Dairy farmers still spread stall bedding by hand or with a loader, which takes hours and disturbs the cows.
We want to offer them a bedding robot that hangs from an overhead barn rail, carries straw, sawdust or moist solids, and spreads them as it travels.

1. We plan for 60 robots a year.
2. It carries up to 700 kg of moist solids, or at least 1 m³ of loose bedding.
3. It spreads to either side of the rail, out to 2.5 m, and empties a full load within 11 minutes.
4. It travels at 30 m/min, on slopes up to 1 degree and round curves down to 3 m radius.
5. Our barns use IPE 120 beams (120 high, 64 wide), hung from M16 roof rods 3.6 m apart. Include one straight 6.2 m length with its suspension and end stops, which must stop the full robot from top speed.
6. It is at most 3.6 m long and 1.1 m wide. With its lowest point 2 m above the floor, the top of the rail is at most 3.7 m up. Empty and without the rail it weighs at most 750 kg.
7. No live conductors run along the route. It spreads at least four full loads between charges, and recharges by itself at our station (28.8 V, 30 A, contacts beside the rail).
8. It weighs the bedding on board.
9. It stops when it touches an obstacle, in either direction of travel, and has a stop button.
10. If a wheel fails, or a joint between the robot and its running gear, it must not fall.
11. Barn air is damp, dusty and full of ammonia, and straw brings twine. Whatever turns in the bedding must come out without taking the tub apart.

# The design

**What the rail has to carry**

I allow 608 kg for the robot. With 700 kg aboard that is 1,308 kg, or 12.8 kN. At 0.5 m/s it holds 1,308 × 0.5² / 2 = 164 J, so the buffers are sized for 170 J, which covers 50 kg of overweight. With 2% rolling resistance and a 1 degree slope, travel asks 12.8 kN × (0.02 + 0.0175) = 480 N, or 13.37 kN × 0.0375 = 501 N at the 663 kg that the pieces add up to.

**From load to stall**

1. *A long tub with a moving floor.* A hopper would need no floor drive. With 60 degree ends and a 250 mm outlet, though, 1 m³ in this width takes 1.22 m of height. The 1.7 m allowed, less 0.39 for rail and trolleys and 0.13 for a spreader, leaves 1.18, and straw bridges in a hopper anyway. The tub is 2,439 long, and 857 wide between its walls. Behind the beaters it holds about 1.9 × 0.857 × 0.68 = 1.1 m³.

2. *Two trolleys.* One trolley at mid-span would put 12.8 × 3.6 / 4 = 11.5 kN m on the beam, or 218 MPa at its 53 cm³. Two, 2,373 apart, share the load. The bedding lies toward the rear, so I give the rear one 7.5 kN: 6.75 kN m and 127 MPa. The wheels also bend the flange locally. I estimate 243 MPa in all, still to be tested, so the beam is S355 and not S235.

3. *Apron.* Two C2060 chains pull 17 angle slats over a 3 mm floor that rises 7.2 degrees toward the beaters. With friction of 0.5 the load resists with 6.87 kN × (0.5 cos 7.2° + sin 7.2°) = 4.3 kN. On the 8-tooth sprockets' 49.8 mm radius that is 212 N m, and I estimate 222 with the drag of chains and slats. A 105 N m gearmotor through 15:38 teeth is rated at 255 N m on the head shaft. Its limit of 300 N m pulls 3.0 kN in each chain, and the chains are good for 6.3. At 0.2 m/min the tub empties in 9.5 minutes, or 1.23 kg/s. The chains slide on HDPE strips; each is fixed by one screw and free to grow along three slots.

4. *Two beaters.* Combing the same 433 mm of height with one beater would take a 433 mm rotor. Two of 250 mm, 273 apart and leaning back 48 degrees from upright, do it with 23 mm between their tips. They turn at 240 × 15/19 = 189 rpm with 32 N m between them. Rings on the walls overlap the drum ends to keep twine off the seals.

5. *One reversible disc.* A spreader for each side would double the drives. A single disc throws right or left as it turns one way or the other, through a shroud open 76 degrees at the front. At 600 rpm the vane tips run at 19.9 m/s. The metered flow asks 1.23 × 19.85² / 62.8 = 7.7 N m, and the motor gives 10.4. The cross sheet behind the disc also carries the tail of its tray, which stiffens the unit.

**Hanging, turning and driving**

6. *Drive.* If only one axle drove, the empty robot would have about 1.5 kN × 0.15 = 225 N of grip, just what the slope asks. So all four rear wheels are chained together. A 370 W worm gearmotor of 23 N m, with brake and encoder, is rated at 560 N at the treads, against 501 needed. 120 rpm × 21/19 on 72 mm treads gives 30 m/min.

7. *Swivels.* A 3 m curve turns each trolley by asin(1,187 / 3,000) = 23 degrees; stop posts allow 30. A 30 mm pin of 42CrMo4 hangs on a thrust bearing, which stands on a 2 t ring load cell, so the hanger also weighs. The trolley rocks 2.5 degrees each way on a cross tube, which keeps both axles loaded on slopes.

8. *The pin's foot.* The drive's peak of 1,000 N acts 108 mm above the tub's channel and bends the pin with 108 N m. In an M20 thread that would be about 230 MPa. A nut at 200 N m therefore clamps a shoulder on the channel, and the shank takes the bending at about 46 MPa.

9. *Second holds.* An 8 mm wire rope backs up pin, bearing, cell and stirrup with 11 mm of drop. Lugs reach round the beam's flange with 2.5 mm of play, in case a wheel fails.

**Power and cables**

10. Four 12 V, 105 Ah batteries give 24 V and 210 Ah. Travel, disc, beaters and apron draw 20 + 39 + 39 + 5 = 103 A, so four loads take 103 × 38/60 = 65 Ah. The batteries stand 50 mm off centre to balance the side drives. Power and signal cables from the tail run in separate conduits along the far wall. Those to the trolleys hang in loops long enough for the full swivel.

11. An ultrasonic sensor at the tail slows the robot to 6 m/min when an obstacle is within 2 m. A safety edge then stops it. I estimate 19 mm of stopping way inside the edge's 25 mm of give. An edge of 330 would leave two thirds of the robot's width blind, so it is 1,056 long and reaches as far out as the drive cover. In a 3 m curve its ends swing 0.74 m out from the rail, against 0.46 for the rest of the robot. On the inside of the curve the drive cover reaches 0.72 m from the rail. That much must be kept free on either side.

**Making 60 a year**

At this number no piece earns a die.

- Tub, covers, disc and battery box: stainless 304, laser-cut and folded. Walls are 2.5 mm, bulkheads and floor 3 mm.
- Motor plate: 6 mm, reaching forward to bolts of the floor and the outlet back, so that the chains' pull bypasses the thin wall.
- Channels, ribs, slats and drums: sawn from stock.
- Head shaft: tempered stainless 420, because it carries the apron's full torque.
- Trolleys: laser-cut S355 plates and stirrups, welded or bolted and powder coated. Wheels are turned from C45 with hardened treads.
- Bought: gearmotors, chains, sprockets, bearings, load cells, buffers, batteries, controls and beam.

**Putting it together**

1. Weld the subassemblies; passivate or coat them.
2. Build the apron round its floor. Bolt it, the bulkheads and the outlet back to the far wall.
3. Enter the beaters, close the tub with the near wall and motor plate, and slide on the near bearings.
4. Weld in the conduits. Fit gearmotors, chains and disc unit.
5. Add battery box, feeler, cabinet, cables, covers and basket.
6. On site, run the trolleys onto the beam, hang the tub, tighten and pin the nuts, and bolt on the end stops.

For service, a beater's shaft draws out sideways with its near bearing. The drum then slides aside and lifts out.

**Check against the brief**

1. 60 a year: met, with no special tooling.
2. Payload and volume: the 700 kg is to be proved by a load test, beam included; volume met at about 1.1 m³.
3. Emptying: 9.5 minutes at the apron's rated speed, but that its drive keeps this up with a full moist load isn't shown. The 222 of 255 N m leaves out the load's rub on the walls, which must be worked out before release. The 2.5 m throw is to be tested, with straw above all.
4. Travel: speed met at 30 m/min, slope met by calculation at 501 of 560 N, curve met at 23 of 30 degrees. The beam's own sag and the wheel flanges' rubbing in curves add to the pull for short stretches. The 1,000 N peak is there for these, and a full robot on a sloping curve is to be tested.
5. Rail and stops: **missed** until the hanger joints are sized for the buffers' peak force, as told below. Beam stress is to be tested, with the welds of the rail's marks, some of which sit at mid-span. Each pair of buffers takes 180 J. At the likelier 663 kg the full robot brings 1,363 × 0.5² / 2 = 170 J, a 1 degree fall over the 60 mm of stroke adds 14, and the drive's 560 N would add 34, or 218 in all. So a pair of marks sits under the rail ahead of each end stop. 150 mm before the buffers touch, two of the rail sensors see them at once, and the controller opens both contactors and sets the brake. The encoder's count must do the same if a sensor is dead, and the controller's watchdog if its program hangs. Neither is in the model yet, and without them such a fault leaves the buffers 218 J. I allow 0.2 s for this, or 100 mm. The brake holds the motor's full 23 N m, so over the stroke it takes 34 J where the drive would have added them, and the buffers are left with 170 + 14 - 34 = 150 J. The full-speed stop as a whole, hanger pins included, is to be tested.
6. Size: met. It is 3,270 long from stop button to safety edge, which leaves 330 for edges at the nose, and 1,056 wide across the safety edge, and the rail's top is 3.52 m up. Mass is 608 kg by budget. The pieces add up nearer 663 kg, an estimate that is still under 750 and is to be weighed.
7. Charge: met by calculation, 65 Ah for four loads, of the 126 or so that 210 Ah of lead-acid batteries give within an hour. No live conductors: met, as the batteries ride along. Charging by itself: a sprung collector and its relay are fitted, and docking at the station is to be tested.
8. Weighing: fitted; accuracy to be tested.
9. Obstacles: **missed nose-first, tail-first below the edge, and by a stop button out of reach**. Edge and sensor are at the tail only. Toward the nose the robot just slows to 6 m/min while it spreads. The tail's edge covers the full width, but sits 605 above the basket's bottom, so it can miss an obstacle below it. Before release the tail needs a second edge, level with the basket's bottom, and the nose two across its full width, one high and one low, and a range sensor too. The low ones need stiff carriers under the tub, which are still to be worked out. At the nose they must leave the stop button, the cabinet door and the disc's throw free. The tail's stopping way is to be tested, at the edge's ends above all. The one range sensor sits in the middle, and an obstacle that its beam misses is met at 30 m/min, where the brake needs up to 170 J / 560 N = 0.3 m and the edge gives 25 mm. If the beam doesn't cover the ends, the tail needs a range sensor at each side. The stop button is fitted, but 2.6 m above the floor, where nobody can reach it. The stop circuit needs a second one within reach, such as a wireless one.
10. Second holds: provided for the wheels and the hanging joints; the drop onto the rope is to be tested, once its peak force is worked out for a rope bent round a 20 mm tube.
11. Barn air and service: the tub is stainless, the beaters come out, and the disc unit unbolts as a whole. Drawing the apron's head shaft and tail axle is to be tested. The trolleys and the cabinet rely on paint, which needs care. How well cabinet and gearmotors keep out dust and damp isn't shown; their sealing must be specified and tested.

Two more weak spots remain. A full-speed buffer stop bends the leading hanger pin with about (2 × 170 J / 60 mm) × 108 mm = 610 N m, far more than the drive does, so its nut and load cell need checking afterwards. Checking alone won't do for a load that hangs overhead: before release the whole joint must be sized for the buffers' true peak force, which is higher still, because their foam stiffens as it is squeezed. And the disc unit's sway, estimated at 14 Hz, is not far above the disc's 10 Hz. If the unit is only half as stiff as I think, the two meet, so the sway is to be measured before release.

The model doesn't have the changes that remain: it still lacks the tail's low safety edge, both edges at the nose, the nose's range sensor, a stop button within reach and the backup stops by encoder count and watchdog, and its hanger joints are not yet sized for the buffers' peak force.

design.py (build123d, millimetres) builds the pieces and their assembly, and ends with product, the parts list, where each made piece names the folder of its shop programs. Its other words: bodies: what moves as one, the first standing still; joins: how the copies of a body hold; joints: a tree, each at 0 in the pose drawn; holds_by: the pair that keeps a setting, or hand, or load; stops: copies that meet at the end of a range; couples: gears, screws, belts and cables; cables: drawn only; order: each copy with the way it comes from, and how far; show: about six seconds of the product at work; stands: false if it is held, hung or bolted down; mounted: what a wall, door or bench holds; carries: the load of its use; yearly: how many are made in a year; spec: the ratings, loads, sizes and flows of such a product; drives: what moves each axis; tools: tool points with their payload. Part 1 of 5:

FILE: design.py
"""Rail-hung bedding robot with apron, two beaters and a spreading disc.

x runs across the tub toward the drive cover, y along the rail toward the tail, z up.
Heights count from the tub's bottom edge, places along y from its front bulkhead.
"""
import functools
import math

from build123d import *


HANG = 220  # the tub's bottom edge above the basket's, which hangs 2 m over the barn floor
BEND_RADIUS = {1.5: 1.5, 2: 2, 2.5: 2.5, 3: 4, 4: 5, 5: 6.5, 6: 12, 8: 12}  # inside, by thickness
CLEAR = {3: 3.4, 4: 4.5, 5: 5.5, 6: 6.6, 8: 9, 10: 11, 12: 13, 16: 17}  # bolt holes
SQUARE, CLINCH_HOLE, WELD_NUT_HOLE = 9, 8.7, 10.5  # for the neck of an M8 carriage bolt, an M6 clinch nut and the pilot of an M8 weld nut
CARRIAGE_NECK, FLANGE_NUT = 3, (17.9, 8)  # the short neck of ISO 8678 ends inside every pair of sheets; DIN 6923: flange, height

# Tub
LENGTH, HEIGHT, HALF = 2439, 914, 431
WALL, PLATE, SKIN = 2.5, 3, 2  # side walls; bulkheads, floor and trays; cable cover, battery box and cabinet door
INNER = HALF - WALL
RIM, HEM = 45, 30  # the walls' top and bottom flanges
OUTLET_TOP = 240
END_FLANGE, END_BOLT_Y, END_BOLT_Z = 40, 22, (863, 597, 330, 68)
CHANNEL, CHANNEL_DEPTH, CHANNEL_WALL, CHANNEL_HALF, RIM_BOLT_X = 60, 70, 6, 421, 403
CHANNEL_TOP = HEIGHT - WALL
DOUBLER = (140, 46, 8)
POWER_CONDUIT, SIGNAL_CONDUIT, CONDUIT_WALL, CONDUIT_PROUD = (42.4, 815), (26.9, 775), 2, 10  # diameter, height
CONDUIT_X = -365  # on the far side, against the weight of the drives
ROPE_X, ROPE_D, FERRULE = 110, 8, (18, 20)
LID_Y, LID_SCREW_Y, LID_LIP = (70, 350), (110, 310), 25
CHUTE_LIP, CHUTE_Z, CHUTE_RISE = ((312, 6), (245, 320)), 114, 0.8  # the lip lies inside the shroud from end to end
CHUTE_FLANGE, CHUTE_FLANGE_END, CHUTE_RIM, CHUTE_SCREW_AT = 24, 230, 18, (50, 226)
OUTLET_BACK, OUTLET_BACK_Z, OUTLET_BACK_FLANGE, OUTLET_BOLT_Y, OUTLET_BOLT_Z = 500, (38, 174), 36, 480, (60, 156)

# Apron, in its own frame: y runs downhill from the head shaft, z stands square to the floor
HEAD_AT, APRON_SLOPE = (300, 305), 7.2
APRON_X, APRON_TEETH, APRON_LINKS, SLAT_EVERY = 390, 8, 102, 6
SLAT_LEG, SLAT_WALL, SLAT_HALF, SLAT_GAUGE, ANGLE_WALL, RIB_LEG, RIB_HALF = 25, 4, 378, 14, 3, 40, 410
TAB_TOP, TAB_W, TAB_HOLE, TAB_REACH, TAB_GRIP = 14.7, 19, 21.5, 30, 7  # A-1 attachment of the apron chain, from the chain's middle
FLOOR_TOP, FLOOR_SKIRT, FLOOR_START, TONGUE_HALF, TONGUE_OVER = 35, 16, 60, 376, 14
FLOOR_BOLT_FIRST, FLOOR_BOLT_PITCH, FLOOR_BOLTS = 160, 152.4, 11
STRIP_W, STRIP_T, STRIP_INSET, STRIP_SINK = 26, 6, 50, 12
STRIP_FIXED, STRIP_GROWTH = 2, 7  # one screw fixes a strip; the others, their nuts only snug, slide in slots as it warms and cools
RETURN_TOP, RETURN_SKIRT, RETURN_Y, RETURN_BOLT_Y, RETURN_BOLT_Z = -58.6, -94, (800, 1540), (921, 1401), -77
SKID_Y = (145, 265)  # holds the return run off the apron gearmotor
RETURN_EDGE, RETURN_RAMP_L, RETURN_RAMP_ANGLE = 387, 45, 20  # the edge stays 5 clear of the chain's tabs
CHAIN_COVER = [(INNER, 136), (INNER, 112), (350, 75)]
KNEE, SLOPE_ANGLE, SLOPE_L, LIP_ANGLE, LIP_L = (2250, 203), 56, 325, 15, 135
SLOPE_BOLTS, SLOPE_BOLT_DEPTH, SLOPE_FLANGE, SLOPE_HALF, SLOPE_NOTCH = (52, 157), 24, 42, INNER - 0.5, 255
SEAL_T, SEAL_LAP, SEAL_FREE, SEAL_FLAP, SEAL_BOLT_X, CLAMP_W, CLAMP_HALF = 5, 40, 60, 91, (-330, -110, 110, 330), 25, 385
TAKE_UP_X, TAKE_UP_SLOT, GUIDE_Y, GUIDE_H, GUIDE_BOLT_Y, GUIDE_TIP = 444, (-10, 40), (-36, 140), 46, (78, 108), 456
SPRING_D, SPRING_WIRE, SPRING_FITTED, SPRING_FREE, SPRING_COILS, TAKE_UP_ROD = 22, 4, 120, 140, 20, 300

# Shafts and beaters
SHAFT_D, SHAFT_FAR_END, AXLE_HALF, SHAFT_CHAMFER = 25, -452, 455, 1
BEARING_D, BEARING_PCD, BEARING_T, BEARING_HOLE, BEARING_GRUB_Z = 95, 76, 4, 60, 17  # pressed-steel flange PF205
CAST_SIDE, CAST_BOLTS, CAST_T, CAST_HOLE, CAST_GRUB_Z = 95, 70, 14, 42, 30.8  # cast flange UCF205, where both chains pull on the head shaft
PAD_Y, PAD_H, PAD_T = (240, 430), 120, 4
LOWER_BEATER_AT, BEATER_LEAN = (300, 524), 42
DRUM_D, DRUM_WALL, DRUM_HALF, DRUM_END_T = 76.1, 2, 412, 5
BEATER_HUB_D, BEATER_HUB_L, BEATER_KEY = 45, 32, 395
STAR_R, STAR_ROOT, STAR_T, STAR_TEETH, STARS, STAR_PITCH, STAR_TWIST = 125, 58, 4, 4, 9, 80, 25
WRAP_RING_D, WRAP_RING_L = 114.3, 20
COLLAR_D, COLLAR_L = 40, 16
KEYS = {25: (8, 7, 4, 25), 20: (6, 6, 3.5, 20)}  # DIN 6885 by shaft: width, height, depth in the shaft, length
KEY_PLAY, HEAD_KEY_L = 0.04, 40  # in a hub's keyway, D10; the head shaft's keys are longer

# Chains: pitch, roller, inner width, plate thickness, plate height, tooth width
CHAIN_06B = (9.525, 6.35, 5.72, 1.3, 8.2, 5.3)
CHAIN_08B = (12.7, 8.51, 7.75, 1.6, 11.8, 7.2)
CHAIN_C2060 = (38.1, 11.91, 12.7, 2.4, 17.2, 11.4)
INNER_PLANE, APRON_PLANE, OUTER_PLANE, SPROCKET_L = 462, 476, 497, 28  # the chain planes under the drive cover
HEAD_HUB_L, TRAVEL_HUB_L = 42, 22
TENSIONER_D, TENSIONER_L, TENSIONER_THROW = 80, 44, 25
APRON_DRIVE_LEAN, BEATER_DRIVE_LEAN = -29, -60
MOTOR_PLATE_Y, MOTOR_PLATE_Z, MOTOR_PLATE_T, MOTOR_PLATE_BOLTS, MOTOR_SLOT = (565, 728), (-155, 304), 6, [(598, 22), (682, 22), (710, 22)], 6
MOTOR_WING, WING_FLOOR_BOLTS = (440, 44), 2  # the motor plate reaches forward under the bolts of outlet back and floor
WING_RECESS = (525, 87)  # clears the apron cable's bush
MOTOR_NOTCH = (702, -70)  # clears the beater motor's flange

# Gearmotors: half the box, worm offset, half its width, mounting face, start of the flange, flange, motor, motor length
BEATER_MOTOR = (60, -50, 43, 60, 66, 140, 114, 300)
APRON_MOTOR = (60, -50, 43, 60, 66, 90, 80, 230)
DISC_MOTOR = (50, -40, 39, 75, 56, 120, 110, 295)
TRAVEL_MOTOR = (50, 40, 39, 39, 95, 160, 120, 215)
MOTOR_PCD, MOTOR_TAP, MOTOR_FOOT, JUNCTION = 85, 16, (35, 28), (90, 76, 42)
DISC_FOOT_AT, DISC_FOOT_PITCH = 345, 44  # the foot at the disc motor's tail
MOTOR_CAP, MOTOR_CAP_SCREWS, MOTOR_NOSE = (104, 12), 6, (28, 22)  # the travel motor's brake cover: diameter and length, its screws, the encoder's cap

# Drive cover
COVER_T, COVER_X, COVER_Y, COVER_FLANGE = 1.5, 528, (121, 732), 19
COVER_SEAM, COVER_EAVE, COVER_RIDGE, COVER_BOTTOM, COVER_KINK = 250, 757, 781, -158, 563
COVER_SCREW_Z, COVER_SCREW_INSET = (735, 330, 185, 80), 11.5
CROSSING_X, CROSSING_Y, CROSSING_Z = 478, -55, (446, 420, 394)  # motor cables from the cable cover to the drive cover
CABLE_PLATE, CABLE_NOTCH, CABLE_LANE_Y, CABLE_GUIDE_Z = (66, 96), (494, 82), (200, 174, 148), 200
APRON_CABLE_AT, DISC_CABLE_AT, BEATER_CABLE_AT = (545, 67), (275, -28), (500, -112)  # where they leave the cover
BACK_FRONT, BACK_TOP, BACK_BOLT_Y = 128, 40, (290, 480)  # closes the cover below the wall

# Disc
DISC_Y, TRAY_R, SHROUD_R, SHROUD_TOP, SHROUD_OPEN = 105, 335, 333, 110, 38
DISC_R, DISC_Z, VANES, VANE_R, VANE_H, VANE_FOOT, VANE_BOLT_R = 322, 21, 4, (60, 316), 82, 36, (110, 265)
HUB_Z, HUB_D, HUB_COLLAR, CLAMP_WASHER, DISC_SHAFT_D = (10, 58), 44, 60, (36, 5), 20
BRIDGE_Y, BRIDGE_SKIRT, BRIDGE_HALF, BRIDGE_BOLT_X, BRIDGE_BOLT_Y = (5, 225), (-35, -15), 425, 413, (40, 190)
TRAY_TAIL_HALF, TRAY_BOLT_X = 150, 130
TRAY_Z = WALL + PLATE

# Cable cover and cabinet
NOSE_Z, NOSE_CORNER, NOSE_FRONT, NOSE_SHOULDER, RETURN_W = 287, -126, -152, 352, 40
END_SCREW_X, NOSE_SCREW_Z, BOX_SCREW_Z = 405, (340, 560, 730), (130, 520, 730)
HATCH_SCREW_AT, HATCH_LIP, HATCH_SLOT, COMB_MARGIN = (42, 16), (56, 28), 18, 25
INLET_X, INLET_FRONT, INLET_Z, INLET_EAR, INLET_SCREW_Z = -392, -76, (560, 850), 26, (630, 790)
CABINET_HALF, CABINET_Z, CABINET_T, CABINET_FRONT, CABINET_LIP = 300, 612, 1.5, -204.5, 22
DOOR_FRONT, DOOR_LIP, HINGE_X, HINGE_Y, HINGE_Z = -222, 16, -307, -198, (-200, 200)
PANEL_HALF, PANEL_T, PANEL_BOLT, PANEL_BACK = 270, 4, (250, 215), -CABINET_T - FLANGE_NUT[1]
SCREEN, SCREEN_AT, SCREEN_STUDS = (187, 143), (0, -72), (86, 64)  # door places count from its middle
METER, METER_AT, METER_STUDS = (80, 62), (0, 100), 32
SELECTORS = [(-203, -142), (203, -142), (-203, -234), (-101, -234), (101, -234), (203, -234)]
STOP_AT, LOCKS, PANEL_HOLE, PANEL_NOTCH, LOCK_HOLE = (0, -234), [(245, 200), (245, -200)], 22.5, (3.4, 13.1), 20.5
PLUG_Y, PLUG_Z, PLUG_REACH = -183, (828, 774, 720, 666, 605, 530), 26
PLUG_CABLES, POWER_PLUGS, POWER_PLUG_D = (11, 10, 6, 14, 14, 8), (3, 4), 25  # cable diameters; the plugs of disc and beaters are a size larger
BUSH_HOLE, BUSH_BORE, GLAND_HOLE, GLAND_BORE, RISER_HOLE = 20.5, 16, 20.5, 13, 32.5
POWER_INLET_Y, POWER_INLET_Z, SIGNAL_INLET_Y, SIGNAL_INLET_Z = -52, (823, 730, 696), -32, (655, 621, 587)
CAP_GLANDS = [(CABINET_HALF + PLUG_REACH, -100), (CABINET_HALF + PLUG_REACH, -60), (400, -60)]
BOARD, BOARD_T, BOARD_PITCH, BOARD_AT, STANDOFF = (110, 80), 1.6, (50, 35), (180, -160), 12
BOARD_TERMINALS = {"supply": (-34, -30), "enable": (-17, -30), "contactor 1": (17, -30), "contactor 2": (34, -30), "brake": (34, 30), "release": (17, 30)}
DEVICES = {  # width, height, depth, places on the mounting plate
    "Motor drive": (110, 140, 60, [(-180, 165), (-60, 165), (60, 165), (180, 165)]),
    "Controller": (160, 100, 75, [(-160, -10)]),
    "Scale amplifier": (50, 100, 60, [(-30, -10)]),
    "Converter": (60, 100, 50, [(50, -10)]),
    "Radio": (70, 100, 30, [(140, -10)]),
    "Charge relay": (40, 100, 45, [(220, -10)]),
    "Contactor": (70, 80, 70, [(-215, -160), (-135, -160)]),
    "Fuse block": (140, 70, 45, [(-20, -160)]),
    "Safety relay": (45, 100, 75, [(87, -160)]),
}
EAR = 7  # from a device's case to its screw

# Battery box and feeler
BOX_HALF, BOX_BACK, BOX_EAVE, BOX_LIP, BOX_DOOR_HALF = 356, 2670, 854, 36, 350
DECK_Z, DECK_SKIRT, DECK_Y, DECK_BOLT_DROP, BOX_BOLT_AT = (44, 450), 42, (2452, 2650), 24, (68, 178)
BOX_DOOR_SCREW_X, BOX_DOOR_SCREW_Z, BOX_DOOR_WASHER = 336, (25, 427, 810), (18, 6.4, 1.6)  # washer: outside, bore, thickness
HANDLE_Z, HANDLE_HALF, HANDLE_RISE = 215, 65, 22
BATTERY, BATTERY_X, BATTERY_Y, POST_AT = (306, 172, 220), 156, 2542, (120, 55)
BATTERY_SHIFT = -50  # against the weight of the drives, so that the empty robot's centre of gravity lies over the rail's flange
HOLD_DOWN_LEG, HOLD_DOWN_GAUGE = 30, 17
HOLD_DOWN_X, HOLD_DOWN_HALF, HOLD_DOWN_ROD, RISER_AT = 322, 336, 250, [(-380, 2485), (340, 2500)]
BOX_GLANDS, ISOLATOR_AT, ISOLATOR_HOLE = [(200, 75), (250, 135), (290, 135)], (-250, 170), 22.5  # on the lid
FEELER_Z, FEELER_H, FEELER_T, FEELER_TIP, FEELER_HALF = 385, 40, 6, 2964, 538  # its edge reaches as far out as the drive cover
EDGE_DEPTH, EDGE_STUDS, EDGE_STUD_L = 45, (-400, -110, 110, 400), 15  # it gives 25 after it has switched
RANGE_LUG, RANGE_DROP, RANGE_PROUD = 36, 38, 10  # for the sensor that slows the robot before the edge can touch

# Basket
HOOP_Y, HOOP_W, HOOP_T, HOOP_TOP, HOOP_BOTTOM, HOOP_BOLT_Z = (1160, 1960), 30, 6, 40, -220, 22
ROD_D, ROD_Y, SHORT_ROD_Y, BOTTOM_RODS, SIDE_ROD_Z = 12, (940, 1975), 1050, 9, (-59, -133)

# Rail: IPE 120
RAIL_Z, RAIL_H, RAIL_W, RAIL_WEB, RAIL_FLANGE, RAIL_ROOT, RAIL_Y = 1182, 120, 64, 4.4, 6.3, 7, (-1600, 4600)
HANGER_Y, HANGER_BOX, HANGER_L, HANGER_WALL, HANGER_BOLT, HANGER_ROD = (-156, 3444), 80, 124, 5, (19, 45), 400
HANGER_PLATE = (58, 100, 10)
BRACE_LEG, BRACE_WALL, BRACE_GAUGE, BRACE_L, BRACE_END, BRACE_ANGLE, BRACE_AT = 50, 5, 28, 680, 25, 35, (38, 38)
TRAVEL, STOP_L, STOP_H, STOP_T, STOP_BOLT_Y = (-1300, 1900), 95, 50, 30, (42, 75)
BUFFER_L, BUFFER_STUD, BUFFER_TAP, BUFFER_PILOT = 100, 15, 18, (8.5, 22)  # a pair takes the loaded robot's 170 J in 60 of stroke
MARK, MARK_X, MARK_Y = (20, 60, 20), 14, (-900, 900)
END_MARK = 120  # a pair ahead of each end stop, which two sensors see at once from 150 before the buffers touch

# Trolleys, each about its own swivel
TROLLEY_Y = (PLATE + CHANNEL / 2, LENGTH - PLATE - CHANNEL / 2)
CHEEK_X, CHEEK_T, CHEEK_HALF, CHEEK_FOOT, CHEEK_Z = 82, 10, 75, 41, (1001, 1086, 1256)
TREAD_D, FLANGE_D, WHEEL_X = 72, 88, (11, 34.5, 40, 44)
WHEEL_TEETH, WHEEL_LINKS, LINK_PLANE, TRAVEL_PLANE = 19, 38, 48.5, 63.5  # one chain ties the two wheels of a side together, the other drives them
WHEEL_Y = (WHEEL_LINKS - WHEEL_TEETH) * CHAIN_06B[0] / 4
WHEEL_Z = RAIL_Z + RAIL_FLANGE + TREAD_D / 2
WHEEL_BEARING, WHEEL_BEARING_X = (20, 47, 20.6), 16  # double-row ball bearing 3204
WHEEL_BOSS, WHEEL_NECK, WHEEL_BORE, WHEEL_RELIEF = 62, 47, 30, 40
STUB_D, STUB_HEAD, STUB_TIP = 26, (40, 3), 12
TIE_Y, TIE_Z, KING_Z, CLAMP_Y, SPARE_HOLES = 52, 1110, 1020, 35, [(1150, 13), (1179, 9)]
TIE_TUBE, KING_TUBE, KING_D = (20, 3.5), (22, 2.5), 21.95  # the king tube is ground to f7, less its zinc
STIRRUP_T, STIRRUP_W, STIRRUP_Z, STIRRUP_HALF, STIRRUP_DRAINS = 8, 104, (938, 1045), CHEEK_X - CHEEK_T - 2, (38, 970, 8)
KING_HOLE, KING_BUSH_L, CAP_HEAD, PITCH_HOLE = 25, 10, 13, 16  # the stirrup rocks on the king tube until the holes meet the screws' heads
CELL_D, CELL_H, CELL_SCREW_Y, THRUST = 76, 30, 30, (30, 47, 11)  # ring load cell and thrust bearing 51106
PIN_D, PIN_HOLE, PIN_BUSH_L, PIN_HEAD, PIN_LEAD_IN = 30, 34, 25, (47, 12), (0.5, 1.5)
PIN_THREAD_D, PIN_THREAD_Z, PIN_FILLET = 20, (862, 904), 0.8  # its nut clamps the pin's shoulder on the channel, which keeps bending out of the thread
PIN_SHANK, PIN_CREST = 29.96, 19.92  # f7 and 6g, less the zinc
PIN_TIP_D, PIN_TIP_L, PIN_FLATS, PIN_CROSS_D, PIN_CROSS_Z = 16, 14, 13, 4, 869  # held by these flats while its nut is turned
THRUST_Z = STIRRUP_Z[0] + STIRRUP_T + CELL_H - 2
LUG_X, LUG_Y, LUG_Z = (28, 97), (53, 97), 1160
GUIDE_LUG_X, GUIDE_LUG_Z, GUIDE_WINDOW, RAIL_PLAY = 28, (1160, 1200, 1220), (15, 13), 2.5
CELL_OUTLET = 30  # from straight ahead
SWIVEL, SWIVEL_STOP_D, SWIVEL_STOP_TOP = 30, 16, 970  # each way, for curves of the rail
ARM_T, ARM_L, ARM_X, ARM_Z, ARM_R = 4, 187, (4, 79), (1098, 1143), 30
SENSOR_X, SENSOR_PITCH, SENSOR_TOP = 18, 56.5, RAIL_Z - 24  # three ranges from the bare rail, 4 from a mark
COLLECTOR_X, COLLECTOR_Y, COLLECTOR_H, POLE_PITCH = 44, 28, 118, 18  # from its stud; the contacts stand above the wheels' flanges
TRAVEL_LEAN, MOTOR_TILT = -52, -5
SHELF_T, SHELF_X, SHELF_FLOOR, SHELF_LEG = 5, (-250, 85), -125, (5, 25)
GUARD_R, GUARD_RIM_X, GUARD_SCREWS = 68, 42, [(-45, -22), (45, -22)]
CAM_X, CAM_Y, CAM_Z, CAM_H, CAM_BRACKET_HALF, CAM_BRACKET_TOP = 150, (-140, 110), 1075, 32, 70, 1135

# Thrust bearing, as sold
THRUST_BALL_BEARING_BORE = 30  # bore of the shaft washer
THRUST_BALL_BEARING_OD = 47  # outside diameter of the housing washer
THRUST_BALL_BEARING_H = 11  # height
THRUST_BALL_BEARING_HB = 32  # bore of the housing washer, clear of the shaft
THRUST_BALL_BEARING_R = 0.6  # smallest corner radius of the washers
THRUST_BALL_BEARING_BALL = 6.35  # ball diameter
THRUST_BALL_BEARING_N = 17  # balls

# Small bought parts
SHAFT_CIRCLIP, BORE_CIRCLIP = (1.2, 2.6, 4, 3.6, 2), (1.75, 4.4, 6.4, 7.3, 2.5)  # thickness, width, lugs, gap, plier holes
SELECTOR_BEZEL, SELECTOR_RIM, SELECTOR_FACE, SELECTOR_GRIP, SELECTOR_DEPTH = 30, 9, 23, (8, 27, 25), 45
BUTTON_COLLAR, BUTTON_HEAD, BUTTON_RISE, BUTTON_STEM, BUTTON_TRAVEL, BUTTON_DEPTH = (29.5, 11), (40, 19), 39, 18, 5, 47
BARREL = 22  # thread of the selectors and the stop button

X, Y, Z = Vector(1, 0, 0), Vector(0, 1, 0), Vector(0, 0, 1)
SIDES, HOME = (-1, 1), Location()


# ---------------------------------------------------------------- places

def span(size, middle=0):
    return middle - size / 2, middle + size / 2


def polar(length, angle, start=(0, 0)):
    return start[0] + length * math.cos(math.radians(angle)), start[1] + length * math.sin(math.radians(angle))


def facing(point, way, along=None):
    """A place whose z points the given way."""
    return Location(Plane(origin=point, z_dir=way, x_dir=along or (Y if abs(Vector(way).X) > 0.5 else X)))


def spot(place, *point):
    return (place * Pos(*point)).position


def pointing(place, way=Z):
    return spot(place, *way) - place.position


def across(at, angle=0):
    """The frame of what turns about x: z is the axis, and x points at angle from +y toward +z."""
    return facing((0, *at), X, (0, *polar(1, angle)))


def outward(place, side, x):
    """At x along that axis, on the given side and looking out."""
    return place * Pos(0, 0, side * x) * Rot(90 - 90 * side, 0, 0)


def behind(seat, grip):
    return seat * Pos(0, 0, -grip) * Rot(180, 0, 0)


def setback(t):
    """From the outside of a square bend to where the sheet is flat again."""
    return BEND_RADIUS[t] + t


class Loop:
    """A roller chain on two sprockets; the first stands at a given angle, and the second lies toward lean."""

    def __init__(self, chain, teeth, links, at, angle, lean):
        self.chain, self.teeth, self.links, self.lean = chain, teeth, links, lean
        pitch, (n1, n2) = chain[0], teeth
        r1, r2 = (pitch / 2 / math.sin(math.pi / n) for n in teeth)
        self.span = links * pitch / 2
        for _ in range(8):
            skew = math.degrees(math.asin((r1 - r2) / self.span))
            run = (links - n1 * (0.5 + skew / 180) - n2 * (0.5 - skew / 180)) / 2
            self.span = run * pitch / math.cos(math.radians(skew))
        wrap, first = n2 * (0.5 - skew / 180), ((90 - skew - angle + lean) * n1 / 360) % 1
        self.pins = []
        for s in (first + k for k in range(links)):
            if s < run:
                self.pins.append(polar(s * pitch, -skew, polar(r1, 90 - skew)))
            elif s < run + wrap:
                turn = 90 - skew - (s - run) * 360 / n2
                self.pins.append(polar(r2, turn, (self.span, 0)))
            elif s < 2 * run + wrap:
                self.pins.append(polar((s - run - wrap) * pitch, 180 + skew, polar(r2, skew - 90, (self.span, 0))))
            else:
                self.pins.append(polar(r1, skew - 90 - (s - 2 * run - wrap) * 360 / n1))
        self.skew, self.radius = skew, r1
        self.place, self.end, self.end_angle = across(at, lean), polar(self.span, lean, at), turn + lean

    def beside(self, along, side):
        """On the near wall, where a tensioner touches one strand from outside; y points away from the chain."""
        out = self.radius + self.chain[4] / 2 + TENSIONER_D / 2 + 0.05
        return self.place * Rot(0, 0, 90 - 90 * side - side * self.skew) * Pos(side * along, out, HALF)

    def link_places(self):
        pairs = zip(self.pins, self.pins[1:] + self.pins[:1])
        return [Pos((p[0] + q[0]) / 2, (p[1] + q[1]) / 2) * Rot(0, 0, math.degrees(math.atan2(q[1] - p[1], q[0] - p[0]))) for p, q in pairs]


APRON = Loop(CHAIN_C2060, (APRON_TEETH, APRON_TEETH), APRON_LINKS, HEAD_AT, 0, -APRON_SLOPE)
APRON_DRIVE = Loop(CHAIN_08B, (38, 15), 88, HEAD_AT, 0, APRON_DRIVE_LEAN)
BEATER_DRIVE = Loop(CHAIN_08B, (19, 15), 124, LOWER_BEATER_AT, 0, BEATER_DRIVE_LEAN)
BEATER_LINK = Loop(CHAIN_08B, (19, 19), 62, LOWER_BEATER_AT, 0, BEATER_LEAN)
TRAVEL_DRIVE = Loop(CHAIN_06B, (WHEEL_TEETH, 21), 72, (WHEEL_Y, WHEEL_Z), 0, TRAVEL_LEAN)
TRAVEL_LINK = Loop(CHAIN_06B, (WHEEL_TEETH, WHEEL_TEETH), WHEEL_LINKS, (WHEEL_Y, WHEEL_Z), 0, 180)
BEATERS_AT = (LOWER_BEATER_AT, BEATER_LINK.end)
FLOOR_END = APRON.span - FLOOR_START
SWIVEL_STOP_X = -(STIRRUP_HALF + SWIVEL_STOP_D / 2) / math.cos(math.radians(SWIVEL))
PITCH = round(math.degrees((PITCH_HOLE - CAP_HEAD) / 2 / CLAMP_Y), 2)  # each way; the loaded rail slopes 0.5 degrees

BED = Pos(0, *HEAD_AT) * Rot(-APRON_SLOPE, 0, 0)
TAIL = BED * Pos(0, APRON.span, 0)
SLOPE, LIP = (Pos(0, *KNEE) * Rot(a, 0, 0) for a in (SLOPE_ANGLE, LIP_ANGLE))
SEAL = LIP * Pos(0, SEAL_LAP / 2 - LIP_L, 0)
DISC = Pos(0, DISC_Y, 0)
GEARBOX = across(TRAVEL_DRIVE.end, MOTOR_TILT)
ENDS = (HOME, Pos(0, LENGTH, 0) * Rot(0, 0, 180))  # front and rear bulkhead
CABINET = Pos(0, 0, CABINET_Z)
NOSE_SKEW = math.degrees(math.atan2(NOSE_CORNER - NOSE_FRONT, HALF - NOSE_SHOULDER))
NOSE_CHAMFER = Pos(NOSE_SHOULDER, NOSE_FRONT, 0) * Rot(0, 0, NOSE_SKEW) * Rot(90, 0, 0)
DOOR = CABINET * facing((0, DOOR_FRONT, 0), -Y)
PANEL = CABINET * facing((0, PANEL_BACK - PANEL_T, 0), -Y)
BOX_SPLAY = math.degrees(math.atan2(HALF - BOX_HALF, BOX_BACK - LENGTH))
BOX_FALL = math.degrees(math.atan2(HEIGHT - BOX_EAVE, BOX_BACK - LENGTH))
BOX_LID = Pos(0, LENGTH, HEIGHT) * Rot(-BOX_FALL, 0, 0)


def on_wall(side, y, z, frame=HOME, proud=0):
    return frame * facing((side * (HALF + proud), y, z), side * X)


def on_box(side, along, z, proud=0):
    """On a splayed side of the battery box, so far along it."""
    return Pos(side * HALF, LENGTH, 0) * Rot(0, 0, side * BOX_SPLAY) * facing((side * proud, along, z), side * X)


def box_half(y, inset=0):
    return HALF - (y - LENGTH) * math.tan(math.radians(BOX_SPLAY)) - inset / math.cos(math.radians(BOX_SPLAY))


def floor_bolts(side):
    return [on_wall(side, FLOOR_BOLT_FIRST + k * FLOOR_BOLT_PITCH, 0, BED) for k in range(FLOOR_BOLTS)]


def return_bolts(side):
    return [on_wall(side, y, RETURN_BOLT_Z, BED) for y in RETURN_BOLT_Y]


def slope_bolts(side):
    return [on_wall(side, y, -SLOPE_BOLT_DEPTH, SLOPE) for y in SLOPE_BOLTS]


def end_bolts(side, bottom, frame=HOME):
    return [on_wall(side, END_BOLT_Y, z, frame) for z in END_BOLT_Z if z > bottom]


def bulkhead_bolts(side):
    return end_bolts(side, OUTLET_TOP) + end_bolts(-side, 0, ENDS[1])


def outlet_bolts(side):
    return [on_wall(side, OUTLET_BOLT_Y, z) for z in OUTLET_BOLT_Z]


def rim_bolts(side):
    return [Pos(side * RIM_BOLT_X, y, HEIGHT) for y in TROLLEY_Y]


def lid_screws(side):
    return [Pos(side * RIM_BOLT_X, y, HEIGHT + SKIN) for y in LID_SCREW_Y]


def bridge_bolts(side):
    return [Pos(side * BRIDGE_BOLT_X, y, TRAY_Z) for y in BRIDGE_BOLT_Y]


def hoop_bolts(side, places=HOOP_Y):
    return [on_wall(side, y, HOOP_BOLT_Z, proud=HOOP_T) for y in places]


def guide_bolts(side, frame=TAIL):
    return [on_wall(side, y, 0, frame, PLATE) for y in GUIDE_BOLT_Y]


def bearings(side):
    """Head shaft, lower beater, upper beater."""
    return [outward(across(at, 90), side, HALF) for at in (HEAD_AT, *BEATERS_AT)]


def pressed_bearings(side):
    return bearings(side)[side > 0:]


def bearing_bolts(place=HOME):
    return [behind(place * Rot(0, 0, a) * Pos(BEARING_PCD / 2, 0, 0), WALL) for a in (60, 180, 300)]


def motor_screws(place):
    return [place * Pos(*polar(MOTOR_PCD / 2, a)) for a in (45, 135, 225, 315)]


def cover_screws(low, high):
    rows = [(y, z) for y in (COVER_Y[0] - COVER_SCREW_INSET, COVER_Y[1] + COVER_SCREW_INSET) for z in COVER_SCREW_Z]
    return [on_wall(1, y, z, proud=COVER_T) for y, z in rows + [(sum(COVER_Y) / 2, COVER_RIDGE + 13)] if low < z < high]


def end_screws(heights, sides=SIDES, frame=HOME):
    return [frame * facing((side * END_SCREW_X, PLATE, z), Y) for side in sides for z in heights]


def hatch_screw(z, way):
    return NOSE_CHAMFER * Pos(HATCH_SCREW_AT[0], z - way * HATCH_SCREW_AT[1], 0)


def deck_bolts(side, z):
    return [on_box(side, along, z - DECK_BOLT_DROP) for along in BOX_BOLT_AT]


def box_lid_bolts(side):
    fall = math.cos(math.radians(BOX_SPLAY)) * math.tan(math.radians(BOX_FALL))
    return [on_box(side, along, HEIGHT - along * fall - DECK_BOLT_DROP) for along in BOX_BOLT_AT]


def feeler_bolts(side):
    return [on_box(side, along, FEELER_Z, FEELER_T) for along in BOX_BOLT_AT]


def box_door_screws(side):
    return [facing((side * BOX_DOOR_SCREW_X, BOX_BACK + SKIN, z), Y) for z in BOX_DOOR_SCREW_Z]


def corners(x, y, z=0):
    return [Pos(i * x, j * y, z) for i in SIDES for j in SIDES]


def ears(height):
    return [Pos(0, side * (height / 2 + EAR), PLATE) for side in SIDES]


PLATE_BOLTS = [on_wall(1, y, z, proud=MOTOR_PLATE_T) for y, z in MOTOR_PLATE_BOLTS]
WING_OUTLET_SEATS, WING_FLOOR_SEATS = ([seat * Pos(0, 0, MOTOR_PLATE_T) for seat in seats] for seats in (outlet_bolts(1), floor_bolts(1)[:WING_FLOOR_BOLTS]))
STRIP_SCREW_Y = [FLOOR_START + STRIP_INSET + k * (FLOOR_END - FLOOR_START - 2 * STRIP_INSET) / 3 for k in range(4)]
CABINET_BOLTS = [CABINET * facing((0, PLATE, 0), Y) * p for p in corners(*PANEL_BOLT)]
HANDLE_BOLTS = [facing((side * (HANDLE_HALF - 10), BOX_BACK + SKIN + WALL, HANDLE_Z), Y) for side in SIDES]
PLUG_EYES = [(CABINET_HALF + PLUG_REACH, z) for z in PLUG_Z]
HATCH_SCREWS = [hatch_screw(NOSE_Z, -1), hatch_screw(HEIGHT, 1)]
FRONT_SCREWS = [behind(seat, PLATE + SKIN) for seat in end_screws(NOSE_SCREW_Z, [1]) + end_screws(INLET_SCREW_Z, [-1])]  # cable cover and inlet cover
NOSE_EYES = [on_wall(1, CROSSING_Y, z) for z in CROSSING_Z]
CABLE_PLATES = [facing((HALF, COVER_Y[0] + SKIN, CROSSING_Z[1]), -Y), Pos(HALF, CABLE_LANE_Y[1], CABLE_GUIDE_Z)]
CABLE_PLATE_EYES = [Pos(CROSSING_X - HALF, z - CROSSING_Z[1]) for z in CROSSING_Z]
TENSIONERS = [APRON_DRIVE.beside(300, 1), BEATER_LINK.beside(BEATER_LINK.span / 2, -1)]  # on the slack strands
TENSIONER_BOLT = Pos(0, -TENSIONER_THROW, 0)
TENSIONER_SEATS = [place * TENSIONER_BOLT for place in TENSIONERS]
PLUGS = [facing((CABINET_HALF, PLUG_Y, z), X) for z in PLUG_Z]
INLETS = [facing((-CABINET_HALF, y, z), -X) for y, row in ((POWER_INLET_Y, POWER_INLET_Z), (SIGNAL_INLET_Y, SIGNAL_INLET_Z)) for z in row]
TAKE_UP_EYE = facing((TAKE_UP_X, GUIDE_Y[1], 0), Y)
BOARD_HOLES = [Pos(i * BOARD_PITCH[0], j * BOARD_PITCH[1]) for i in (-1, 0, 1) for j in SIDES]
SLAT_HOLES = [facing((0, SLAT_GAUGE, side * (APRON_X - TAB_HOLE)), -X) for side in SIDES]
CHANNEL_HOLES = {PIN_THREAD_D + 2: [0], 12.5: [-RIM_BOLT_X, RIM_BOLT_X], CLEAR[ROPE_D]: [-ROPE_X, ROPE_X], SWIVEL_STOP_D + 0.2: [SWIVEL_STOP_X]}  # 12.5 clears a square neck
SLAT_LINKS = APRON.link_places()[SLAT_EVERY - 1::SLAT_EVERY]
CAST_BEARING = bearings(1)[0] * Pos(0, 0, PAD_T)
CAST_SEATS = [behind(CAST_BEARING * seat, PAD_T + WALL) for seat in corners(CAST_BOLTS / 2, CAST_BOLTS / 2)]
TRAY_BOLTS = [Pos(side * TRAY_BOLT_X, OUTLET_BOLT_Y, TRAY_Z + PLATE) for side in SIDES]
DISC_GEARBOX = DISC * Pos(0, 0, WALL - DISC_MOTOR[3]) * Rot(0, 0, 90)
DISC_FEET = [Pos(DISC_FOOT_AT, y, DISC_MOTOR[3] + PLATE) for y in span(DISC_FOOT_PITCH, DISC_MOTOR[1])]
RANGE_SENSOR = facing((0, FEELER_TIP, FEELER_Z - RANGE_DROP), Y)
APRON_EYE = on_wall(1, *APRON_CABLE_AT)
BACK_EYES = [on_wall(1, *at, proud=SKIN) for at in (DISC_CABLE_AT, BEATER_CABLE_AT)]
BACK_BOLTS = [on_wall(1, y, HOOP_BOLT_Z, proud=SKIN) for y in BACK_BOLT_Y]
RISERS = [Pos(*at, 0) for at in RISER_AT]
HOLD_DOWN_RODS = [Pos(x, BATTERY_Y, 0) for x in span(2 * HOLD_DOWN_X, BATTERY_SHIFT)]
FEELER_PLUG = on_box(-1, sum(BOX_BOLT_AT) / 2, FEELER_Z - 42)
VANE_BOLTS = [behind(Pos(r, VANE_FOOT * 0.6, DISC_Z), 0) for r in VANE_BOLT_R]
TIES = [(side * TIE_Y, TIE_Z) for side in SIDES]
CLAMPS = [(side * CLAMP_Y, KING_Z) for side in SIDES]


# ---------------------------------------------------------------- features

def outline(points):
    """A face through (u, v) corners; a third number rounds that corner."""
    face = Face(Wire.make_polygon([p[:2] for p in points]))
    for u, v, r in (p for p in points if len(p) == 3):
        face = face.fillet_2d(r, [face.vertices().sort_by_distance((u, v, 0))[0]])
    return face


def oblong(u, v, r=0):
    return outline([(u[i], v[j], r)[:3 if r else 2] for i, j in ((0, 0), (1, 0), (1, 1), (0, 1))])


def disk(d, at=(0, 0)):
    return Face(Wire.make_circle(d / 2, Plane(origin=(*at, 0))))


def slot(a, b, w):
    a, b = Vector(*a), Vector(*b)
    out = (b - a).normalized() * w / 2
    up = Z.cross(out)
    return Face(Wire([Edge.make_line(a - up, b - up), Edge.make_three_point_arc(b - up, b + out, b + up),
                      Edge.make_line(b + up, a + up), Edge.make_three_point_arc(a + up, a - out, a - up)]))


def hexagon(flats):
    return outline([polar(flats / math.sqrt(3), 60 * k) for k in range(6)])


def section(path, t):
    """Of a folded sheet: one face follows the path, and the metal lies on its left."""
    path = [Vector(*p) for p in path]
    ways = [(b - a).normalized() for a, b in zip(path, path[1:])]
    ends = [[path[i] + Z.cross(ways[i]) * d for d in (0, t)] for i in (0, -1)]
    edges = [Edge.make_line(*pair) for pair in ends]
    for k, depth in enumerate((0, t)):
        at = ends[0][k]
        for corner, a, b in zip(path[1:], ways, ways[1:]):
            hand = math.copysign(1, a.cross(b).Z)
            r = BEND_RADIUS[t] + t * (hand > 0)
            centre = corner - a * r * math.tan(math.radians(a.get_angle(b)) / 2) + Z.cross(a) * r * hand
            arc = [centre - Z.cross(w) * (r * hand - depth) for w in (a, (a + b).normalized(), b)]
            edges += [Edge.make_line(at, arc[0]), Edge.make_three_point_arc(*arc)]
            at = arc[-1]
        edges.append(Edge.make_line(at, ends[1][k]))
    return Face(Wire.combine(edges)[0])


def handed(path, side):
    """The same section on the other side of the middle."""
    return [(side * u, v) for u, v in path][::side]


def boss(axis, sketch, between, at=HOME, mode=Mode.ADD):
    """Extrudes a sketch along x (drawn in y, z), y (in x, z) or z (in x, y)."""
    start, end = sorted(between)
    plane, way = {"x": (Plane.YZ.offset(start), X), "y": (Plane.XZ.offset(-start), Y), "z": (Plane.XY.offset(start), Z)}[axis]
    extrude(sketch.moved(at * plane.location), amount=end - start, dir=pointing(at, way), mode=mode)


def cut(axis, sketch, between, at=HOME):
    boss(axis, sketch, between, at, Mode.SUBTRACT)


def turn(profile, mode=Mode.ADD):
    """Revolves (r, z) corners about z."""
    revolve(outline(profile).moved(Plane.XZ.location), Axis.Z, mode=mode)


def flange(a, b, top, face, leg, t):
    """Folds a leg down along the outer edge a to b, from a sheet that looks toward top to one that looks toward face."""
    a, b, angle = Vector(a), Vector(b), top.get_angle(face)
    place = facing(a, top, (face - top * face.dot(top)).normalized())
    boss("y", section([polar(leg, -angle), (0, 0), (-3 * setback(t), 0)], t), (0, (b - a).dot(pointing(place, Y))), place)


def holes(places, d, reach=12):
    with Locations(*places):
        Cylinder(d / 2, 2 * reach, mode=Mode.SUBTRACT)


def square_holes(places, reach=9):
    with Locations(*places):
        Box(SQUARE, SQUARE, 2 * reach, mode=Mode.SUBTRACT)


def keyway(d, z, length):
    width, _, depth, _ = KEYS[d]
    cut("x", slot((0, z - (length - width) / 2), (0, z + (length - width) / 2), width), (d / 2 - depth, d))


def key_top(d):
    return d / 2 + KEYS[d][1] - KEYS[d][2]


def keyed_bore(d, between):
    cut("z", disk(d), between)
    cut("z", oblong((0, key_top(d) + 0.3), span(KEYS[d][0] + KEY_PLAY)), between)


def tooth_gap(chain, count):
    """Half a gap that looks along +x: the floor of the seat, its end, and the top of the flank."""
    r, seat = chain[0] / 2 / math.sin(math.pi / count), chain[1] / 2 + 0.15
    end = polar(seat, 120, (r, 0))
    return (r - seat, 0), end, polar(0.55 * chain[1], 30, end)


def toothed(chain, count):
    floor, end, top = (Vector(*p) for p in tooth_gap(chain, count))
    other = lambda p: Vector(p.X, -p.Y)
    tooth = [Edge.make_line(other(top), other(end)), Edge.make_three_point_arc(other(end), floor, end), Edge.make_line(end, top),
             Edge.make_three_point_arc(top, Vector(*polar(top.length, 180 / count)), other(top).rotate(Axis.Z, 360 / count))]
    return Face(Wire([edge.rotate(Axis.Z, 360 * k / count) for k in range(count) for edge in tooth]))


def angle_section(leg, wall=ANGLE_WALL):
    return outline([(0, 0), (leg, 0), (leg, wall), (wall, wall), (wall, leg), (0, leg)])


def tube(d, bore, between):
    with BuildPart() as part:
        boss("z", disk(d), between)
        cut("z", disk(bore), between)
    return part.part


# ---------------------------------------------------------------- tub

def side_wall(side):
    with BuildPart() as wall:
        boss("y", section(handed([(HALF - HEM, 0), (HALF, 0), (HALF, HEIGHT), (HALF - RIM, HEIGHT)], side), WALL), (PLATE, LENGTH - PLATE))
        square_holes(floor_bolts(side) + return_bolts(side) + slope_bolts(side) + bulkhead_bolts(side) + hoop_bolts(side)
                     + rim_bolts(side) + bridge_bolts(side) + outlet_bolts(side) + [seat for place in pressed_bearings(side) for seat in bearing_bolts(place)])
        holes(pressed_bearings(side), BEARING_HOLE)
        holes([*guide_bolts(side), on_wall(side, *CHUTE_SCREW_AT)], CLEAR[6])
        holes(lid_screws(side), CLINCH_HOLE)
        cut("x", slot(*((y, 0) for y in TAKE_UP_SLOT), SHAFT_D + 0.5), (side * INNER, side * HALF), TAIL)
        if side > 0:
            holes(cover_screws(0, HEIGHT), CLINCH_HOLE)
            holes([APRON_EYE], BUSH_HOLE)
            square_holes(PLATE_BOLTS + BACK_BOLTS)
            holes(TENSIONER_SEATS, WELD_NUT_HOLE)
            apron_motor_holes()
            cast_bearing_holes()
    return wall.part


def cast_bearing_holes():
    holes([CAST_BEARING], CAST_HOLE)
    holes(CAST_SEATS, CLEAR[10])


def apron_motor_holes():
    face = across(APRON_DRIVE.end) * Pos(0, 0, HALF)
    holes([face], SHAFT_D + 7)
    holes(motor_screws(face), CLEAR[8])


def motor_slots(loop, between):
    """The beater gearmotor slides along its chain to tighten it."""
    for at, w in [(loop.end, SHAFT_D + 7)] + [((p.position.Y, p.position.Z), CLEAR[8]) for p in motor_screws(across(loop.end))]:
        cut("x", slot(at, polar(MOTOR_SLOT, loop.lean, at), w), between)


def make_near_wall():
    return side_wall(1)


def make_far_wall():
    return side_wall(-1)


def make_bearing_pad():
    """Carries the head bearing's load along the wall to the floor."""
    with BuildPart() as pad:
        boss("x", oblong(PAD_Y, span(PAD_H, HEAD_AT[1]), 10), (HALF, HALF + PAD_T))
        cast_bearing_holes()
    return pad.part


def bulkhead(bottom, near, screws, screw_hole):
    with BuildPart() as part:
        boss("y", oblong(span(2 * (INNER - setback(PLATE))), (bottom, HEIGHT)), (0, PLATE))
        boss("z", section([(-INNER, END_FLANGE), (-INNER, 0), (INNER, 0), (INNER, END_FLANGE)], PLATE), (max(bottom, 8), HEIGHT - 8))
        square_holes(end_bolts(1, bottom) + end_bolts(-1, bottom))
        for d, z in (POWER_CONDUIT, SIGNAL_CONDUIT):
            holes([facing((near * CONDUIT_X, 0, z), Y)], d + 0.2)
        holes(screws, screw_hole)
        if bottom:
            square_holes(CABINET_BOLTS)
    return part.part


def make_front_bulkhead():
    return bulkhead(OUTLET_TOP, 1, FRONT_SCREWS, CLINCH_HOLE)


def make_rear_bulkhead():
    return bulkhead(0, -1, end_screws(BOX_SCREW_Z), CLEAR[6])


def make_hanger_channel():
    """It is fitted back up, with its legs hanging down."""
    with BuildPart() as channel:
        boss("x", oblong(span(CHANNEL), (0, CHANNEL_DEPTH)), span(2 * CHANNEL_HALF))
        cut("x", oblong(span(CHANNEL - 2 * CHANNEL_WALL), (CHANNEL_WALL, CHANNEL_DEPTH)), span(2 * CHANNEL_HALF))
        for d, places in CHANNEL_HOLES.items():
            holes([Pos(x, 0, 0) for x in places], d)
    return channel.part


def make_swivel_stop():
    with BuildPart() as post:
        boss("z", disk(SWIVEL_STOP_D), (-CHANNEL_WALL, SWIVEL_STOP_TOP - CHANNEL_TOP))
    return post.part


def make_doubler():
    with BuildPart() as doubler:
        boss("z", oblong(span(DOUBLER[0]), span(DOUBLER[1]), 5), (-DOUBLER[2], 0))
        holes([HOME], PIN_THREAD_D + 0.5)
    return doubler.part


def conduit(d):
    return tube(d, d - 2 * CONDUIT_WALL, (-CONDUIT_PROUD, LENGTH + CONDUIT_PROUD))


def make_power_conduit():
    return conduit(POWER_CONDUIT[0])


def make_signal_conduit():
    return conduit(SIGNAL_CONDUIT[0])


def make_beater_lid():
    with BuildPart() as lid:
        boss("z", oblong(span(2 * HALF), LID_Y, 3), (HEIGHT, HEIGHT + SKIN))
        edge, half = LID_Y[1] + setback(SKIN), HALF - RIM - 4
        flange((-half, edge, HEIGHT + SKIN), (half, edge, HEIGHT + SKIN), Z, Y, LID_LIP, SKIN)
        holes(lid_screws(1) + lid_screws(-1), CLEAR[6])
    return lid.part


def chute(side):
    """One plane that falls inward and a little forward, with a flange on the wall and a rim along its front."""
    (wide, front), (narrow, rear) = CHUTE_LIP
    lip = lambda y: wide + (narrow - wide) * (y - front) / (rear - front)
    at = lambda x, y: Vector(side * x, y, CHUTE_Z + CHUTE_RISE * (x - lip(y)))
    along = (at(narrow, rear) - at(wide, front)).normalized()
    under = along.cross(at(INNER, front) - at(wide, front)).normalized() * side
    frame, flat = facing(at(wide, front), under, along), front + setback(SKIN) + 1
    edge = [at(lip(flat), flat), at(INNER - SKIN, flat), at(INNER - SKIN, rear), at(narrow, rear)]
    with BuildPart() as part:
        boss("z", outline([tuple(spot(frame.inverse(), *corner))[:2] for corner in edge]), (-SKIN, 0), frame)
        flange(at(INNER, flat + 8), at(INNER, CHUTE_FLANGE_END), under, side * X, CHUTE_FLANGE, SKIN)
        flange(at(wide + 4, front), at(INNER - 12, front), under, -Y, CHUTE_RIM, SKIN)
        holes([on_wall(side, *CHUTE_SCREW_AT)], CLEAR[6], WALL + SKIN)
    return part.part


def make_chute():
    return chute(1)


def make_far_chute():
    return chute(-1)


def make_outlet_back():
    """Closes the disc's room at the rear, braces the walls and carries the tail of the disc unit, which so sways at 14 Hz, above the disc's 10."""
    front, sill = OUTLET_BACK - OUTLET_BACK_FLANGE, TRAY_Z - SKIN
    with BuildPart() as back:
        boss("z", section([(INNER, front), (INNER, OUTLET_BACK), (-INNER, OUTLET_BACK), (-INNER, front)], SKIN), OUTLET_BACK_Z)
        boss("x", section([(front, sill), (OUTLET_BACK, sill), (OUTLET_BACK, OUTLET_BACK_Z[1])], SKIN), span(2 * (HALF - HEM - 6)))
        square_holes(outlet_bolts(1) + outlet_bolts(-1) + TRAY_BOLTS)
    return back.part


def make_wrap_ring():
    return tube(WRAP_RING_D, WRAP_RING_D - 2 * SKIN, (0, WRAP_RING_L))

# ---------------------------------------------------------------- apron

def make_floor():
    with BuildPart() as floor:
        boss("y", section([(INNER, -FLOOR_SKIRT), (INNER, FLOOR_TOP), (-INNER, FLOOR_TOP), (-INNER, -FLOOR_SKIRT)], PLATE), (FLOOR_START, FLOOR_END))
        boss("z", oblong(span(2 * TONGUE_HALF), (-TONGUE_OVER, APRON.span), 10), (FLOOR_TOP - PLATE, FLOOR_TOP))  # between the chains
        square_holes([BED.inverse() * seat for side in SIDES for seat in floor_bolts(side)])
        holes([Pos(side * APRON_X, STRIP_SCREW_Y[STRIP_FIXED], FLOOR_TOP) for side in SIDES], CLEAR[5])
        for x, y in ((side * APRON_X, y) for side in SIDES for k, y in enumerate(STRIP_SCREW_Y) if k != STRIP_FIXED):
            cut("z", slot((x, y - STRIP_GROWTH), (x, y + STRIP_GROWTH), CLEAR[5]), (FLOOR_TOP - PLATE, FLOOR_TOP))
    return floor.part


def make_floor_rib():
    with BuildPart() as rib:
        boss("x", angle_section(RIB_LEG), span(2 * RIB_HALF))
    return rib.part


def make_wear_strip():
    with BuildPart() as strip:
        boss("z", oblong(span(STRIP_W), (FLOOR_START, FLOOR_END)), (0, STRIP_T))
        with Locations(*[(0, y, STRIP_T) for y in STRIP_SCREW_Y]):
            CounterSinkHole(CLEAR[5] / 2, STRIP_SINK / 2, counter_sink_angle=90)  # for ISO 10642 M5, 0.4 under the chain
    return strip.part


def make_slat():
    with BuildPart() as slat:
        boss("z", angle_section(SLAT_LEG, SLAT_WALL), span(2 * SLAT_HALF))
        holes(SLAT_HOLES, CLEAR[6])
    return slat.part


def return_ledge(between):
    """The chain's outer plates slide on it; both ends are folded down as lead-ins."""
    length = between[1] - between[0]
    boss("y", section([(INNER, RETURN_SKIRT), (INNER, RETURN_TOP), (RETURN_EDGE, RETURN_TOP)], PLATE), span(length))
    for end in SIDES:
        fold = [(x, end * (length / 2 + 20), RETURN_TOP) for x in (RETURN_EDGE, INNER - setback(PLATE))]
        flange(*fold, Z, Vector(0, *polar(1, 90 - end * RETURN_RAMP_ANGLE)), RETURN_RAMP_L, PLATE)


def make_return_skid():
    with BuildPart() as skid:
        return_ledge(SKID_Y)
    return skid.part


def make_return_rail():
    with BuildPart() as rail:
        return_ledge(RETURN_Y)
        square_holes([on_wall(1, y - sum(RETURN_BOLT_Y) / 2, RETURN_BOLT_Z) for y in RETURN_BOLT_Y])
    return rail.part


def seal_reaches(z):
    """Where along the apron something at that height comes within 1 of the tail seal."""
    top = spot(BED.inverse() * SEAL, 0, 0, SEAL_T + 1)
    return top.Y + (z - top.Z) / math.tan(math.radians(LIP_ANGLE + APRON_SLOPE))


CHAIN_COVER_Y = (-TONGUE_OVER, seal_reaches(CHAIN_COVER[2][1]))  # along its inner edge


def make_chain_cover():
    """Its ends are mitred: the rear one closes on the tail seal."""
    (x, z), (edge_x, edge_z) = CHAIN_COVER[1:]
    roof = Pos(edge_x, 0, edge_z) * Rot(0, -math.degrees(math.atan2(z - edge_z, x - edge_x)), 0)
    width = math.hypot(x - edge_x, z - edge_z) - setback(SKIN)
    short = (CHAIN_COVER_Y[1] - CHAIN_COVER_Y[0]) / 2
    long = short + seal_reaches(spot(roof, width, 0, 0).Z) - CHAIN_COVER_Y[1]
    with BuildPart() as cover:
        boss("y", section(CHAIN_COVER[::-1], SKIN), span(2 * long))
        for end in SIDES:
            cut("z", outline([(0, end * short), (width, end * long), (0, end * long)]), (0, SKIN), roof)
    return cover.part


def make_tail_slope():
    with BuildPart() as slope:
        path = [polar(SLOPE_L, SLOPE_ANGLE, KNEE), KNEE, polar(-LIP_L, LIP_ANGLE, KNEE)]
        boss("x", section(path, PLATE), span(2 * SLOPE_HALF))
        low, high = SLOPE_BOLTS[0] - 28, SLOPE_BOLTS[1] + 28
        for side in SIDES:
            cut("z", oblong((side * (INNER - setback(PLATE)), side * INNER), (low - PLATE, high + PLATE)), (-PLATE, 0), SLOPE)  # bend relief
            cut("z", oblong((side * (INNER - PLATE - 1), side * INNER), (SLOPE_NOTCH, SLOPE_L)), (-PLATE, 0), SLOPE)  # passes the bulkhead's flange
            flange(*(spot(SLOPE, side * INNER, y, 0) for y in (low, high)), pointing(SLOPE), side * X, SLOPE_FLANGE, PLATE)
        square_holes(slope_bolts(1) + slope_bolts(-1))
        holes([SEAL * Pos(x, 0, 0) for x in SEAL_BOLT_X], CLEAR[6])
    return slope.part


def make_tail_seal():
    """From wall to wall over the chains; between them its flap lies on the floor, and each slat lifts it in passing."""
    edge = -SEAL_LAP / 2 - SEAL_FREE
    half = [(SLOPE_HALF, SEAL_LAP / 2, 3), (SLOPE_HALF, edge, 3), (TONGUE_HALF, edge, 3), (TONGUE_HALF, edge - SEAL_FLAP, 3)]
    with BuildPart() as seal:
        boss("z", outline(half + [(-x, y, r) for x, y, r in half[::-1]]), (0, SEAL_T))
        holes([Pos(x, 0, 0) for x in SEAL_BOLT_X], CLEAR[6])
    return seal.part


def make_seal_clamp():
    with BuildPart() as clamp:
        boss("z", oblong(span(2 * CLAMP_HALF), span(CLAMP_W), 3), (0, PLATE))
        holes([Pos(x, 0, 0) for x in SEAL_BOLT_X], CLEAR[6])
    return clamp.part


def make_take_up_guide():
    with BuildPart() as guide:
        boss("z", section([(GUIDE_TIP, GUIDE_Y[1]), (HALF, GUIDE_Y[1]), (HALF, GUIDE_Y[0])], PLATE), span(GUIDE_H))
        cut("x", slot(*((y, 0) for y in TAKE_UP_SLOT), SHAFT_D + 0.5), (HALF, HALF + PLATE))
        holes(guide_bolts(1, HOME), CLEAR[6])
        holes([TAKE_UP_EYE], CLEAR[10], PLATE)
    return guide.part


def make_take_up_spring():
    return tube(SPRING_D, SPRING_D - 2 * SPRING_WIRE, (0, SPRING_FITTED))


def key_middle(plane, chain, length):
    """The middle of a sprocket's hub, whose teeth lie in that plane."""
    return plane - chain[5] / 2 + length / 2


INNER_KEY, APRON_MOTOR_KEY, OUTER_KEY = (key_middle(plane, CHAIN_08B, SPROCKET_L) for plane in (INNER_PLANE, APRON_PLANE, OUTER_PLANE))
APRON_KEY, HEAD_KEY = -key_middle(-APRON_X, CHAIN_C2060, HEAD_HUB_L), key_middle(APRON_PLANE, CHAIN_08B, HEAD_HUB_L)
TRAVEL_KEY = -key_middle(-TRAVEL_PLANE, CHAIN_06B, TRAVEL_HUB_L)
HEAD_SHAFT = ((SHAFT_FAR_END, round(HEAD_KEY + 24)), (-APRON_KEY, APRON_KEY, HEAD_KEY), HEAD_KEY_L)  # ends, keyways, their length
BEATER_SHAFT = ((SHAFT_FAR_END, round(OUTER_KEY + 16)), (-BEATER_KEY, BEATER_KEY, INNER_KEY, OUTER_KEY), KEYS[SHAFT_D][3])


def shaft(ends, keyways=(), length=0):
    """Ground bar, h7, for the bearings' 25 bore."""
    with BuildPart() as part:
        boss("z", disk(SHAFT_D), ends)
        chamfer(part.edges().filter_by(GeomType.CIRCLE), SHAFT_CHAMFER)
        for z in keyways:
            keyway(SHAFT_D, z, length)
    return part.part


def make_head_shaft():
    return shaft(*HEAD_SHAFT)


def make_tail_axle():
    with BuildPart() as axle:
        add(shaft(span(2 * AXLE_HALF)))
        holes([facing((0, 0, side * TAKE_UP_X), X) for side in SIDES], 10, SHAFT_D)  # M10, for the take-up rods
    return axle.part


# ---------------------------------------------------------------- beaters and drives

def make_beater_shaft():
    return shaft(*BEATER_SHAFT)


DRUM_EYES = [facing((DRUM_D / 2, 0, side * BEATER_KEY), X) for side in SIDES]  # a key reaches the hubs' set screws here
